Our molecular biology benches clean up samples with magnetic beads, in 15 ml tubes and in 1.5 or 2 ml tubes. We want one magnetic bench rack that serves both and needs no power.

1. Sixteen places: eight for 15 ml tubes and eight for 1.5 or 2 ml tubes. The two sizes are never used at the same time. No loose inserts; they get lost.
2. 15 ml tubes: 16.9 mm diameter, 120 mm long capped and 118.5 mm open, cone 22 mm long, cap 11 mm high and up to 23.5 mm across. The 15 ml mark is 103 mm above the tip. Small tubes: 10.8 x 40 mm, with a rim 13 mm across and 1.2 mm thick.
3. In a full 15 ml tube, 95% of 2.8 µm beads must be on the wall within 5 minutes.
4. The user must see the liquid and the pellet from the front.
5. Tubes go in and out with under 2 N, and there must be something to grip: at least 7 mm of an open 15 ml tube, or room for a fingertip under a small tube's rim. A push of 15 N on a tube must do no harm.
6. Bench space 180 x 60 mm at most. Empty mass 900 g at most, for lifting with one hand.
7. However it is loaded, it must not fall over at a 20 degree tilt. On a flat plate it may rock by 0.2 mm at most.
8. Used from 5 °C (cold room) to 70 °C (incubator). Spills happen; it is wiped with 70% ethanol, never soaked or autoclaved.
9. 400 a year, at a making cost of 150 euros or less. The maker is a machine shop with three-axis mills. There is no money for moulds or dies, and one person assembles at a bench.

# The design

**Two tube sizes, one set of magnets**

Beads move only where the field is strong and steep, so the straight wall of every tube has to stand about two millimetres from a pole, and the poles have to reach over the depth of its liquid. In a 15 ml tube that is 103 mm. The magnets add much to the mass and the cost, so I settle first how many places can share them.

The plain layout has all sixteen holes in one top, large and small in turn. Four caps of 23.5 and four rims of 13 take 146 mm, so a row fits into 180 mm. But each small place then needs magnets of its own, in a narrower size, and both the 150 euros and the 900 g speak against that. Inserts that narrow the large holes are ruled out.

Since the two sizes are never used together, I make the rack reversible. On its feet it takes eight 15 ml tubes. Turned over onto its flat top, it takes eight small tubes in holes through its base, beside the lower ends of the same magnets. The price is that it must be emptied before it is turned.

Two rows of four stand back to back with the magnets in a wall between them. A bar magnetised through its thickness serves one row with each pole, so sixteen bars do for sixteen places. The large holes are 35 mm apart along the row. Their axes lie 12.4 mm from the middle plane, so the rows are 24.8 mm apart and the largest caps clear by 1.3 mm, or about 0.5 mm with both tubes leaning inward.

**The magnets and the wall round them**

Each place gets two columns of bars side by side, north beside south, because the field is steepest where the poles change over. Neighbouring places face each other with like poles. I choose a stock bar of 50 x 12 x 4 mm, two to a column. They reach from 5 to 109 mm above the bench, and the liquid of an open tube from 3 to 106. The grade is N48H, rated to 120 °C. Thin bars lose strength easily when warm, and an ordinary 80 °C grade leaves too little margin in a 70 °C incubator.

How do the bars get inside? A slot from above would be 4.3 mm wide and over 100 mm deep, which no milling cutter reaches. So I split the rack along the middle plane, and each half gets shallow open pockets. Each is 2.15 mm deep in a 3 mm wall, which leaves a skin of 0.85 mm. From pole to tube it is then 1.95 mm for a 15 ml tube and 1.6 mm for a small one.

Two pockets make 4.3 mm for a bar of 4 mm. With pocket floors held to 0.05 and bars to 0.1, 0.1 mm is still free at worst, so a bar never carries the clamping load. The pockets are 53 mm long with 2.2 mm corners, which suits a 4 mm cutter. The 1.5 mm at each end keeps the bar's square corners out of the round ones. A bar can slip only about 0.4 mm down before its corners touch, so it still reaches above the liquid.

Flexible epoxy fills the pockets and a film of it seals the seam against spills. It also gives as the metal grows: 25 mm x 50 K x 23e-6 is about 0.03 mm at each end of a bar.

For the halves I weigh acetal against aluminium. Acetal mills well and is lighter, but epoxy hardly sticks to it, and the seal depends on that bond. Aluminium 6061-T6 lets the field through, keeps a 0.85 mm skin stiff and takes a blue anodised finish that stands ethanol.

**Where each tube stops**

A 15 ml tube runs through a 17.5 mm bore in the 5 mm top shelf and a matching opening in a 5 mm middle shelf. The play is 0.3 mm all round. The bays between the shelves are open in front, and slots of 8.5 mm in the middle shelf and 6 mm in the base carry the view through them. The top shelf is closed in front, so it has to end above the liquid. Both slots are too narrow for the tube to leave sideways.

In the base the cone meets an 8 mm seat on the same axis, which stops the tip about 3 mm above the bench. The mouth then stands 3 + 118.5 - 113 = 8.5 mm above the rack. With its cap on, the tube hangs by the cap instead: the cap's underside is 109 mm above the tip, so the tip is at 4 mm and the 15 ml mark at 4 + 103 = 107. The top shelf's underside, at 108, just clears it. A 15 mm shelf would hide the uppermost 9 mm of the liquid.

The small holes are 11.1 mm, with axes only 9 mm from the seam, so they overlap the seats and make keyholes. In the upturned rack the tube hangs by its rim on the underside of the base. A rebate along the front edge lets a fingertip under the rim, but it also cuts away the rim's support. If its wall lay nearer the seam than the tube's axis, the rim would rest only behind that axis and the tube would tip forward. I put the wall at 11.5 mm, which leaves some 220 degrees of land. The lead-in there is a steep 60 degree cone, to save land: 0.66 mm is left.

The ledge over the rebate is 3 mm thick at its thinnest. With all 15 N on a strip 5 mm wide, 3.5 mm out from the rebate's wall, the stress is 15 x 3.5 / (5 x 3² / 6) = 7 MPa, and this alloy yields only at some 240 MPa. The top shelf takes the same push from a cap, at most 21 mm out from the wall. Even if only the 17.5 mm between two bores carried it, that would be 15 x 21 / (17.5 x 5² / 6) = 4 MPa. The wall below is weaker, for its pockets: if the 7.7 mm rib between two places carried it alone, that would be 15 x 22.6 / (7.7 x 3² / 6) = 29 MPa.

**Standing firm**

The centre of mass lies about 56 mm up. Four full tubes of some 23 g in one row raise it to 57 mm and move it 1.3 mm sideways. A base that ended with the ledge, 19 mm from the middle, would go over at atan(17.7/57), about 17 degrees. So four feet run out to 27 mm, which gives atan(25.7/57), 24 degrees. The rest of the underside is raised by 1 mm, so that only the feet bear.

Screws alone would not keep the feet level: an M2 screw in a 2.4 mm hole lets a half slip by 0.2 mm either way, the whole allowance. Two 3 mm dowels locate the halves, pressed into the rear one and sliding in a hole and a slot of the front one. Four M2 x 8 screws clamp them while the epoxy sets. They enter 4 mm, twice their diameter, into 6 mm of thread. All four sit in the posts at the ends of the bays, since the top shelf is too thin for their 4.8 mm counterbores.

**Making and assembly**

Both halves are milled from 30 mm plate and share their outer shape, but for the front half's counterbores. The inner face comes first, with pockets, dowel holes and mating face from one zero. Then the half is turned over into soft jaws that back the thin skins while the outside is milled. It stands on edge twice for the tube holes. Top and middle bores are reamed in one set-up to stay in line, and an undercut cutter reaches through the top bore for the middle chamfers. Threads and dowel holes are masked for anodising. Magnets, dowels and screws are bought.

1. Lay the rear half down, pockets up, and press in the dowels.
2. Hold a steel strip against each panel to draw the bars down. Put epoxy in the pockets and slide the bars in by their north marks. A pair pulls together with an estimated 45 N, so they go in one at a time. Check the poles.
3. Coat the front half's pockets and mating face, and lower it onto the dowels.
4. Fit the screws with thread lock while the epoxy is wet, tighten crosswise, wipe the seam and let it cure.

**Against the brief**

- Places, no inserts: met, eight and eight, one size at a time.
- Tube fit: met; 0.3 mm play round the large tubes, 0.15 mm round the small ones. A hole 0.2 mm under size, as the general tolerance allows, still leaves 0.05 mm round a small tube.
- Beads within 5 minutes: to be tested. I estimate 4 minutes for 2.8 µm beads, but about 12 for 1 µm beads.
- View: missed. The centre wall hides the rear row, which is seen from the back. The front row shows through the open bays, and a strip of it through the slots. At eye level a full tube can be read to its top; from higher up, the front edge of the top shelf still covers the last few millimetres. The wall has to hold the magnets, so the buyer must say before release whether the rear row may be read from the back; a no means another layout, which the model that follows doesn't have.
- Under 2 N: to be tested. A full tube weighs about 0.2 N; a cone pushed home hard may need up to 1 N to free.
- Grip: met for an open large tube, with 8.5 mm against 7. The rebate leaves 7 mm of height under a small rim, which is to be tested with gloved fingers.
- 15 N push: met for strength, with 29 MPa against 240. The small rim's land narrows to about 0.4 mm with the tube against the open front of its hole, so its hold under a push is to be tested.
- Bench space: met, 160 x 54 mm against 180 x 60.
- Mass: met, about 770 g against 900. A top shelf of 15 mm would add 55 cm² x 1 cm x 2.7 g/cm³ = 150 g and miss it with 920 g. Bars of 40 mm would save about 35 g but leave the top of a full tube uncovered. I keep the long bars.
- Tilt: met, about 24 degrees on its feet against 20. On its top the centre of mass lies 113 - 56 = 57 mm up, which gives atan(26/57), over 24 degrees too.
- Rocking: to be tested. The dowels allow little, but the feet and the top must be milled true to the dowel holes. The general tolerance lets those heights stray by 0.3 mm, more than the 0.2 mm allowed, so the drawing needs a closer one, which isn't in the model yet.
- 5 to 70 °C: not shown. The grade's 120 °C holds for thicker magnets, so the working point of these thin bars at 70 °C has to be worked out, and an epoxy chosen that suits the whole range.
- Spills and ethanol: the seal is to be tested. The rack can't be opened for repair, and bleach would attack the anodising.
- Cost: not costed. Shared magnets, one stock bar size and a common outer shape serve it. Milling, magnets and assembly must be priced for 400 a year against the 150 euros before release.
- Making: met for the machines, as three-axis mills do for both halves and nothing needs a mould or die. Whether one person can place sixteen bars before the epoxy sets is to be tried.

design.py (build123d, millimetres) builds the pieces and their assembly, and ends with product, the parts list, where each made piece names the folder of its shop programs. Its other words: joins: how the copies of a body hold; order: each copy with the way it comes from, and how far; carries: the load of its use; yearly: how many are made in a year; spec: the ratings, loads, sizes and flows of such a product; fills: oil, gas, sand, potting or vacuum in a vessel, not drawn; tolerances: datums, sizes and fits that matter, by piece.

FILE: design.py
"""Reversible magnetic rack: eight 15 ml tubes on its feet, eight 1.5 or 2 ml tubes when it is turned onto its top."""
from functools import cache
from math import radians, tan

from build123d import *


# One half: its mating face is y = 0, its shelves point to -y
LENGTH, HEIGHT, DEPTH = 160, 113, 27
TOP_THICK, TOP_CORNER = 5, 5  # the underside stays 1 above the 15 ml mark of a capped tube
SHELF_Z, SHELF_THICK, SHELF_DEPTH, SHELF_CORNER = 51, 5, 24, 4
BASE_THICK, LEDGE_DEPTH = 11, 19
FOOT_WIDTH, FOOT_ANGLE, FOOT_CORNER = 10, 20, 4
SPINE_LIFT = 1  # the underside stands off the bench, so that only the four feet bear
REBATE_HEIGHT, REBATE_CORNER = 8, 3
REBATE_Y = 11.5  # its wall lies past the small tubes' axes to seat their rims, which deepens the notches in its lower edge
REBATE_COVE = 5  # its upper part lies behind the ledge
POST_THICK, POST_BLEND = 8, 5  # the same blends under the shelves
WALL, PANEL_WIDTH, PANEL_CORNER, PANEL_FILLET = 3, 133, 3.5, 0.5
TOP_CHAMFER, SEAM_CHAMFER = 0.5, 0.2  # the other edges are broken 0.2 to 0.3 or tumbled, and drawn sharp

# Tube places
PLACES, PITCH = 4, 35
LARGE_D, LARGE_Y, LARGE_SLOT = 17.5, 12.4, 8.5  # tube 15 hole: guides a 16.9 tube
LARGE_LEAD, SHELF_LEAD = 1, 0.5
SEAT_D = 8  # in the base's keyhole, on the axis of the large bores: it stops a 15 ml tube's cone with the tip 3 above the bench
SMALL_D, SMALL_Y, SMALL_SLOT = 11.1, 9, 6  # tube 1.5 and 2 hole: in the upturned rack a 10.8 tube hangs by 220 degrees of its rim of 13
SMALL_LEAD, SMALL_LEAD_ANGLE = 0.5, 60  # depth and cone of the lead-in on the underside, steep to leave the rim its land
LIP_NOSE, LIP_BLEND = 1.5, 2

# Magnets: at each place two columns of two bars, one north and one south to the front, from a 15 ml tube's cone to above its top mark.
# They serve both rows, and each is potted in a pocket of its own
MAGNET_WIDTH, MAGNET_LENGTH, MAGNET_THICK, MAGNET_CHAMFER = 12, 50, 4, 0.2
COLUMN_GAP, ROW_GAP = 2.5, 4  # ribs between the bars carry the skins
GLUE_FACE = 0.15  # flexible epoxy on each pole takes up the bar's tolerance and the aluminium's growth; it leaves a skin of 0.85
REAR_ROOM, FRONT_ROOM = 0.2, 0.4  # beside a bar: the rear pocket places it, the front one clears it wherever it lies
END_ROOM, POCKET_CORNER = 1.5, 2.2  # the pocket's round corners clear the bar's square ones

# Screws, ISO 4762 M2
SCREW_D, SCREW_HEAD_D, SCREW_HEAD_HIGH, SCREW_KEY, SCREW_PITCH = 2, 3.8, 2, 1.5, 0.4
SCREW_X, SCREW_ZS = 76.5, (19, 100)  # in the posts, clear of their blends
COUNTERBORE_D, COUNTERBORE_CHAMFER = 4.8, 0.3
SCREW_LENGTH, SCREW_SEAT, CLEARANCE_D = 8, 4, 2.4
THREAD_DEPTH, TAP_DRILL_DEPTH = 6, 6.6  # blind in the rear half, five pitches past the screw's tip

# Dowels, ISO 2338, keep the feet and tops of the halves level
DOWEL_D, DOWEL_LENGTH, DOWEL_X = 3, 10, 73
DOWEL_PRESS_D, DOWEL_SLIDE_D, DOWEL_DEPTH, MOUTH_CHAMFER = 2.97, 3.03, 6, 0.3
DOWEL_SLOT_LENGTH, DOWEL_SLOT_WIDTH = 4, 3.08  # the front half takes the second dowel in a slot

TOP_Z = HEIGHT - TOP_THICK
BAYS = [(BASE_THICK, SHELF_Z), (SHELF_Z + SHELF_THICK, TOP_Z)]
PLACE_XS = [(i - (PLACES - 1) / 2) * PITCH for i in range(PLACES)]
MAGNET_ZS = [(SPINE_LIFT + HEIGHT + side * (MAGNET_LENGTH + ROW_GAP)) / 2 for side in (-1, 1)]
# x, z and turn of each bar; neighbouring places face each other with like poles, which throws the field across the tube
MAGNETS = [(x + (side - 0.5) * (MAGNET_WIDTH + COLUMN_GAP), z, 180 * ((i + side) % 2))
           for z in MAGNET_ZS for i, x in enumerate(PLACE_XS) for side in (0, 1)]
POCKETS = [(x, z) for x, z, turn in MAGNETS]
SMALL_MOUTH_D = SMALL_D + 2 * SMALL_LEAD * tan(radians(SMALL_LEAD_ANGLE / 2))
POCKET_DEPTH = MAGNET_THICK / 2 + GLUE_FACE
SCREWS = [(side * SCREW_X, z) for z in SCREW_ZS for side in (-1, 1)]
DOWELS = [(side * DOWEL_X, SHELF_Z + SHELF_THICK / 2) for side in (-1, 1)]
MATING_FACE = Plane.XZ.rotated((0, 0, 180))
FROM_SEAM = (Align.CENTER, Align.MAX)


def foot_x(depth):
    """Where the slanted inner face of a foot lies, at this distance from the seam."""
    return LENGTH / 2 - FOOT_WIDTH - (DEPTH - depth) * tan(radians(FOOT_ANGLE))


def corners_at(sketch, depth):
    return sketch.vertices().filter_by_position(Axis.Y, -depth - 0.01, -depth + 0.01)


def with_keyholes(outline, front, d, slot):
    """A shelf's outline with a hole under each large bore, open to the front between two rounded lips."""
    with BuildSketch() as shelf:
        add(outline)
        with Locations([(x, -LARGE_Y) for x in PLACE_XS]):
            Circle(d / 2, mode=Mode.SUBTRACT)
            Rectangle(slot, DEPTH, align=FROM_SEAM, mode=Mode.SUBTRACT)
        lips = [v for v in shelf.vertices() if any(abs(abs(v.X - x) - slot / 2) < 0.01 for x in PLACE_XS)]
        fillet([v for v in lips if v.Y > 0.01 - front], LIP_BLEND)
        fillet([v for v in corners_at(shelf, front) if any(abs(v.X - x) < slot for x in PLACE_XS)], LIP_NOSE)
    return shelf.sketch


def shelf_outline(depth, corner):
    with BuildSketch() as outline:
        Rectangle(LENGTH, depth, align=FROM_SEAM)
        fillet(corners_at(outline, depth), corner)
    return outline.sketch


def between_feet(depth):
    """The room between the feet, from this distance from the seam outward."""
    with BuildSketch() as room:
        Polygon((foot_x(depth), -depth), (-foot_x(depth), -depth), (-foot_x(DEPTH), -DEPTH), (foot_x(DEPTH), -DEPTH), align=None)
    return room.sketch


def base_outline():
    with BuildSketch() as outline:
        Rectangle(LENGTH, DEPTH, align=FROM_SEAM)
        add(between_feet(LEDGE_DEPTH), mode=Mode.SUBTRACT)
        fillet(corners_at(outline, DEPTH) + corners_at(outline, LEDGE_DEPTH), FOOT_CORNER)
    return outline.sketch


def rebate():
    """The coved room under the ledge."""
    with BuildPart() as room:
        extrude(between_feet(REBATE_Y), REBATE_HEIGHT, dir=(0, 0, 1))
        fillet(room.edges().group_by(Axis.Y)[-1].sort_by(Axis.Z)[-1], REBATE_COVE)
        fillet(room.edges().filter_by(lambda e: abs(e.center().X) > PITCH and e.center().Y > 1 - DEPTH and e.center().Z > 0.1), REBATE_CORNER)
    return room.part


def under_spine():
    """All of the underside but the feet."""
    with BuildSketch() as relief:
        Rectangle(LENGTH, POST_THICK, align=FROM_SEAM)
        add(between_feet(POST_THICK))
    return relief.sketch


def panel(low, high):
    """The recess between the posts of one bay."""
    with BuildPart() as recess:
        with BuildSketch(Plane.XZ.offset(WALL)), Locations((0, (low + high) / 2)):
            RectangleRounded(PANEL_WIDTH, high - low, PANEL_CORNER)
        extrude(amount=DEPTH)
        fillet(recess.edges().group_by(Axis.Y)[-1], PANEL_FILLET)
    return recess.part


def pocket_size(room):
    return MAGNET_WIDTH + 2 * room, MAGNET_LENGTH + 2 * END_ROOM


def pockets(room):
    with BuildSketch(Plane.XZ) as outlines, Locations(POCKETS):
        RectangleRounded(*pocket_size(room), POCKET_CORNER)
    return outlines.sketch


@cache
def half():
    """All that the two halves have in common."""
    with BuildPart() as body:
        # base, middle shelf and top shelf
        extrude(with_keyholes(base_outline(), LEDGE_DEPTH, SEAT_D, SMALL_SLOT), BASE_THICK, dir=(0, 0, 1))
        extrude(under_spine(), SPINE_LIFT, dir=(0, 0, 1), mode=Mode.SUBTRACT)
        with BuildSketch(Plane.XY.offset(SHELF_Z)):
            add(with_keyholes(shelf_outline(SHELF_DEPTH, SHELF_CORNER), SHELF_DEPTH, LARGE_D, LARGE_SLOT))
        extrude(amount=SHELF_THICK)
        with BuildSketch(Plane.XY.offset(TOP_Z)):
            add(shelf_outline(DEPTH, TOP_CORNER))
        extrude(amount=TOP_THICK)

        # posts that blend into the shelves, and the wall between them
        for low, high in BAYS:
            with BuildPart():
                with BuildSketch(Plane.YZ), Locations((0, (low + high) / 2)):
                    Rectangle(POST_THICK + POST_BLEND, high - low, align=(Align.MAX, Align.CENTER))
                    with Locations((-POST_THICK, 0)):
                        RectangleRounded(DEPTH, high - low, POST_BLEND, align=(Align.MAX, Align.CENTER), mode=Mode.SUBTRACT)
                extrude(amount=LENGTH / 2, both=True)
                add(panel(low, high), mode=Mode.SUBTRACT)

        # broken edges round the top and along the seam
        chamfer(body.edges().group_by(Axis.Z)[-1].filter_by(lambda e: e.center().Y < -1), TOP_CHAMFER)
        chamfer(body.edges().filter_by(Axis.X).group_by(Axis.Y)[-1], SEAM_CHAMFER)

        # mouths for the tubes
        with Locations([(x, -LARGE_Y, HEIGHT) for x in PLACE_XS]):
            CounterSinkHole(LARGE_D / 2, LARGE_D / 2 + LARGE_LEAD, TOP_THICK, 90)
        with Locations([(x, -LARGE_Y, SHELF_Z + SHELF_THICK) for x in PLACE_XS]):
            CounterSinkHole(LARGE_D / 2, LARGE_D / 2 + SHELF_LEAD, SHELF_THICK, 90)
        with Locations([Location((x, -SMALL_Y, SPINE_LIFT), (180, 0, 0)) for x in PLACE_XS]):
            CounterSinkHole(SMALL_D / 2, SMALL_MOUTH_D / 2, BASE_THICK, SMALL_LEAD_ANGLE)
        add(rebate(), mode=Mode.SUBTRACT)
    return body.part


def make_front_half():
    with BuildPart() as front:
        add(half())
        extrude(pockets(FRONT_ROOM), POCKET_DEPTH, dir=(0, -1, 0), mode=Mode.SUBTRACT)
        with Locations(Plane.XZ.offset(POST_THICK)), Locations(SCREWS):
            CounterSinkHole(COUNTERBORE_D / 2, COUNTERBORE_D / 2 + COUNTERBORE_CHAMFER, POST_THICK - SCREW_SEAT, 90)
            Hole(CLEARANCE_D / 2, POST_THICK)
        with BuildSketch(MATING_FACE):
            with Locations(DOWELS[0]):
                Circle(DOWEL_SLIDE_D / 2)
            with Locations(DOWELS[1]):
                SlotOverall(DOWEL_SLOT_LENGTH, DOWEL_SLOT_WIDTH)
        extrude(amount=-DOWEL_DEPTH, mode=Mode.SUBTRACT)
        chamfer(front.edges(Select.LAST).group_by(Axis.Y)[-1], MOUTH_CHAMFER)
    return front.part


def make_rear_half():
    # the same shelves as the front half
    with BuildPart() as rear:
        add(half())
        extrude(pockets(REAR_ROOM), POCKET_DEPTH, dir=(0, -1, 0), mode=Mode.SUBTRACT)
        with Locations(MATING_FACE):
            with Locations(SCREWS):
                CounterSinkHole(SCREW_D / 2, CLEARANCE_D / 2, THREAD_DEPTH, 90)
                Hole((SCREW_D - SCREW_PITCH) / 2, TAP_DRILL_DEPTH)
            with Locations(DOWELS):
                CounterSinkHole(DOWEL_PRESS_D / 2, DOWEL_PRESS_D / 2 + MOUTH_CHAMFER, DOWEL_DEPTH, 90)
    return rear.part


def make_magnet():
    # its north pole, which its maker marks, is the face toward -y
    with BuildPart() as magnet:
        Box(MAGNET_WIDTH, MAGNET_THICK, MAGNET_LENGTH)
        chamfer(magnet.edges(), MAGNET_CHAMFER)
    return magnet.part


def make_screw():
    with BuildPart() as screw:
        Cylinder(SCREW_HEAD_D / 2, SCREW_HEAD_HIGH, align=(Align.CENTER, Align.CENTER, Align.MIN))
        Cylinder(SCREW_D / 2, SCREW_LENGTH, align=(Align.CENTER, Align.CENTER, Align.MAX))
        chamfer(screw.edges().group_by(Axis.Z)[0] + screw.edges().group_by(Axis.Z)[-1], SCREW_PITCH / 2)
        with BuildSketch(Plane.XY.offset(SCREW_HEAD_HIGH)):
            RegularPolygon(SCREW_KEY / 2, 6, major_radius=False)
        extrude(amount=-SCREW_HEAD_HIGH / 2, mode=Mode.SUBTRACT)
    return screw.part


def make_dowel():
    with BuildPart() as dowel:
        Cylinder(DOWEL_D / 2, DOWEL_LENGTH, align=(Align.CENTER, Align.CENTER, Align.MIN))
        chamfer(dowel.edges().filter_by(GeomType.CIRCLE), DOWEL_D / 10)
    return dowel.part


if __name__ == "__main__":
    magnet, screw, dowel = make_magnet(), make_screw(), make_dowel()
    assembly = Compound(children=[
        Location((0, 0, 0)) * make_front_half(),  # Front half-1
        Location((0, 0, 0), (0, 0, 180)) * make_rear_half(),  # Rear half-1
        *[Location((x, 0, z), (0, 0, turn)) * magnet for x, z, turn in MAGNETS],  # Magnet
        *[Location((x, DOWEL_LENGTH / 2, z), (90, 0, 0)) * dowel for x, z in DOWELS],  # Dowel
        *[Location((x, -SCREW_SEAT, z), (90, 0, 0)) * screw for x, z in SCREWS],  # Screw, thread lock
    ])


def copies(name, places):
    return [f"{name}-{i + 1}" for i in range(len(places))]


BARS = copies("Magnet", MAGNETS)
HALVES = ["Front half-1", "Rear half-1"]
BLUE = "#2f72c8 anodised aluminium"
RACK_WEIGHT, RACK_GRIP = 7.6, [0, -DEPTH, HEIGHT - TOP_THICK / 2]
LARGE_TRAVEL, LARGE_GRIP = 109, [PLACE_XS[0], -LARGE_Y, HEIGHT + 6]
SMALL_TRAVEL, SMALL_GRIP = 39, [PLACE_XS[0], -SMALL_Y, SPINE_LIFT - 1]
product = {
    "name": "Magnetic separation rack for 1.5, 2 and 15 ml tubes",
    "yearly": 400,
    "pieces": {
        "Front half": {"folder": "front_half", "material": "aluminium 6061-T6", "finish": BLUE},
        "Rear half": {"folder": "rear_half", "material": "aluminium 6061-T6", "finish": BLUE},
        "Magnet": {"bought": f"block magnet {MAGNET_LENGTH} x {MAGNET_WIDTH} x {MAGNET_THICK}, neodymium N48H, magnetised through its thickness",
                   "material": "magnet NdFeB", "finish": "nickel", "grams": 18},
        "Dowel": {"bought": f"ISO2338 {DOWEL_D}x{DOWEL_LENGTH}", "material": "stainless steel 304", "finish": "stainless steel"},
        "Screw, thread lock": {"bought": f"ISO4762 M{SCREW_D}x{SCREW_LENGTH}", "material": "stainless steel 304", "finish": "stainless steel"},
    },
    "joins": [*[[c, "Rear half-1", "press"] for c in copies("Dowel", DOWELS)],
              *[[bar, side, "glue"] for bar in BARS for side in HALVES],
              [*HALVES, "glue"]],  # a film of the same epoxy over the mating face seals the seam
    "fills": [{"in": "Rear half-1", "of": "potting", "litres": 0.007}],  # two-part flexible epoxy, all round the bars
    "order": [
        {"put": ["Rear half-1"]},
        {"put": copies("Dowel", DOWELS), "from": [0, -1, 0], "travel": 15},
        # the rear half lies on its shelves, with a steel strip against each panel that draws the bars down into their wet pockets
        {"put": BARS, "from": [0, -1, 0], "travel": 15},
        # the front half goes on wet, with its pockets and mating face coated, and is screwed down before the epoxy sets
        {"put": ["Front half-1"], "from": [0, -1, 0], "travel": 20},
        {"put": copies("Screw, thread lock", SCREWS), "from": [0, -1, 0], "travel": 40},
    ],
    "carries": [{"on": HALVES, "newtons": 20}],  # eight full tubes, and a hand that presses one home
    # the floors of the pockets are held to the mating face, so that a bar 0.1 over size still bears no load
    "tolerances": {name: {"general": "ISO 2768-mK", "datums": [[0, 0, HEIGHT / 2], [DOWEL_X, -DOWEL_DEPTH / 2, DOWELS[1][1]], [0, -LARGE_Y, HEIGHT]],
                          "features": [{"at": [POCKETS[0][0], -POCKET_DEPTH, POCKETS[0][1]], "place": 0.05}]} for name in ("Front half", "Rear half")},
    "spec": {
        "size": [LENGTH, 2 * DEPTH, HEIGHT],
        "grams": 770,
        "mates": [["Front half-1", "tube 15 hole"], ["Rear half-1", "tube 15 hole"], ["Front half-1", "tube 1.5 hole"], ["Rear half-1", "tube 2 hole"]],
        "wetted": [],
        "meets": ["water", "ethanol"],
        "range_c": [4, 80],
        "celsius": [4, 80],
        "acts": [
            {"act": "lift", "mate": "bench", "from": 0, "to": 50, "grip": "Front half-1", "at": RACK_GRIP,
             "by": ["weight"], "curve": [[0, 0], [1, RACK_WEIGHT], [50, RACK_WEIGHT]], "source": "worked"},
            {"act": "full 15 ml tube into hole", "mate": "tube 15", "from": LARGE_TRAVEL, "to": 0, "at": LARGE_GRIP, "hold": "Front half-1",
             "by": ["weight"], "curve": [[LARGE_TRAVEL, -0.2], [1, -0.2], [0, 0]], "source": "worked"},
            {"act": "tube from hole", "mate": "tube 15", "from": 0, "to": LARGE_TRAVEL, "at": LARGE_GRIP, "hold": "Front half-1",
             "by": ["weight"], "curve": [[0, 0], [1, 0.07], [LARGE_TRAVEL, 0.07]], "source": "worked"},
            # the curve is the lift alone; the wrist then turns the rack by 180 degrees
            {"act": "lift the empty rack to turn it onto its top", "mate": "bench", "from": 0, "to": HEIGHT, "grip": "Front half-1", "at": RACK_GRIP,
             "by": ["weight"], "curve": [[0, 0], [1, RACK_WEIGHT], [HEIGHT, RACK_WEIGHT]], "source": "worked"},
            # the tube drops in by its weight, and a fingertip in the rebate lifts it by the front of its rim;
            # the curve is the way out, and the place is given with the rack on its feet
            {"act": "small tube into and out of the upturned base", "mate": "tube 1.5", "from": 0, "to": SMALL_TRAVEL, "at": SMALL_GRIP, "hold": "Front half-1",
             "by": ["weight"], "curve": [[0, 0], [1, 0.03], [SMALL_TRAVEL, 0.03]], "source": "worked"},
        ],
    },
}
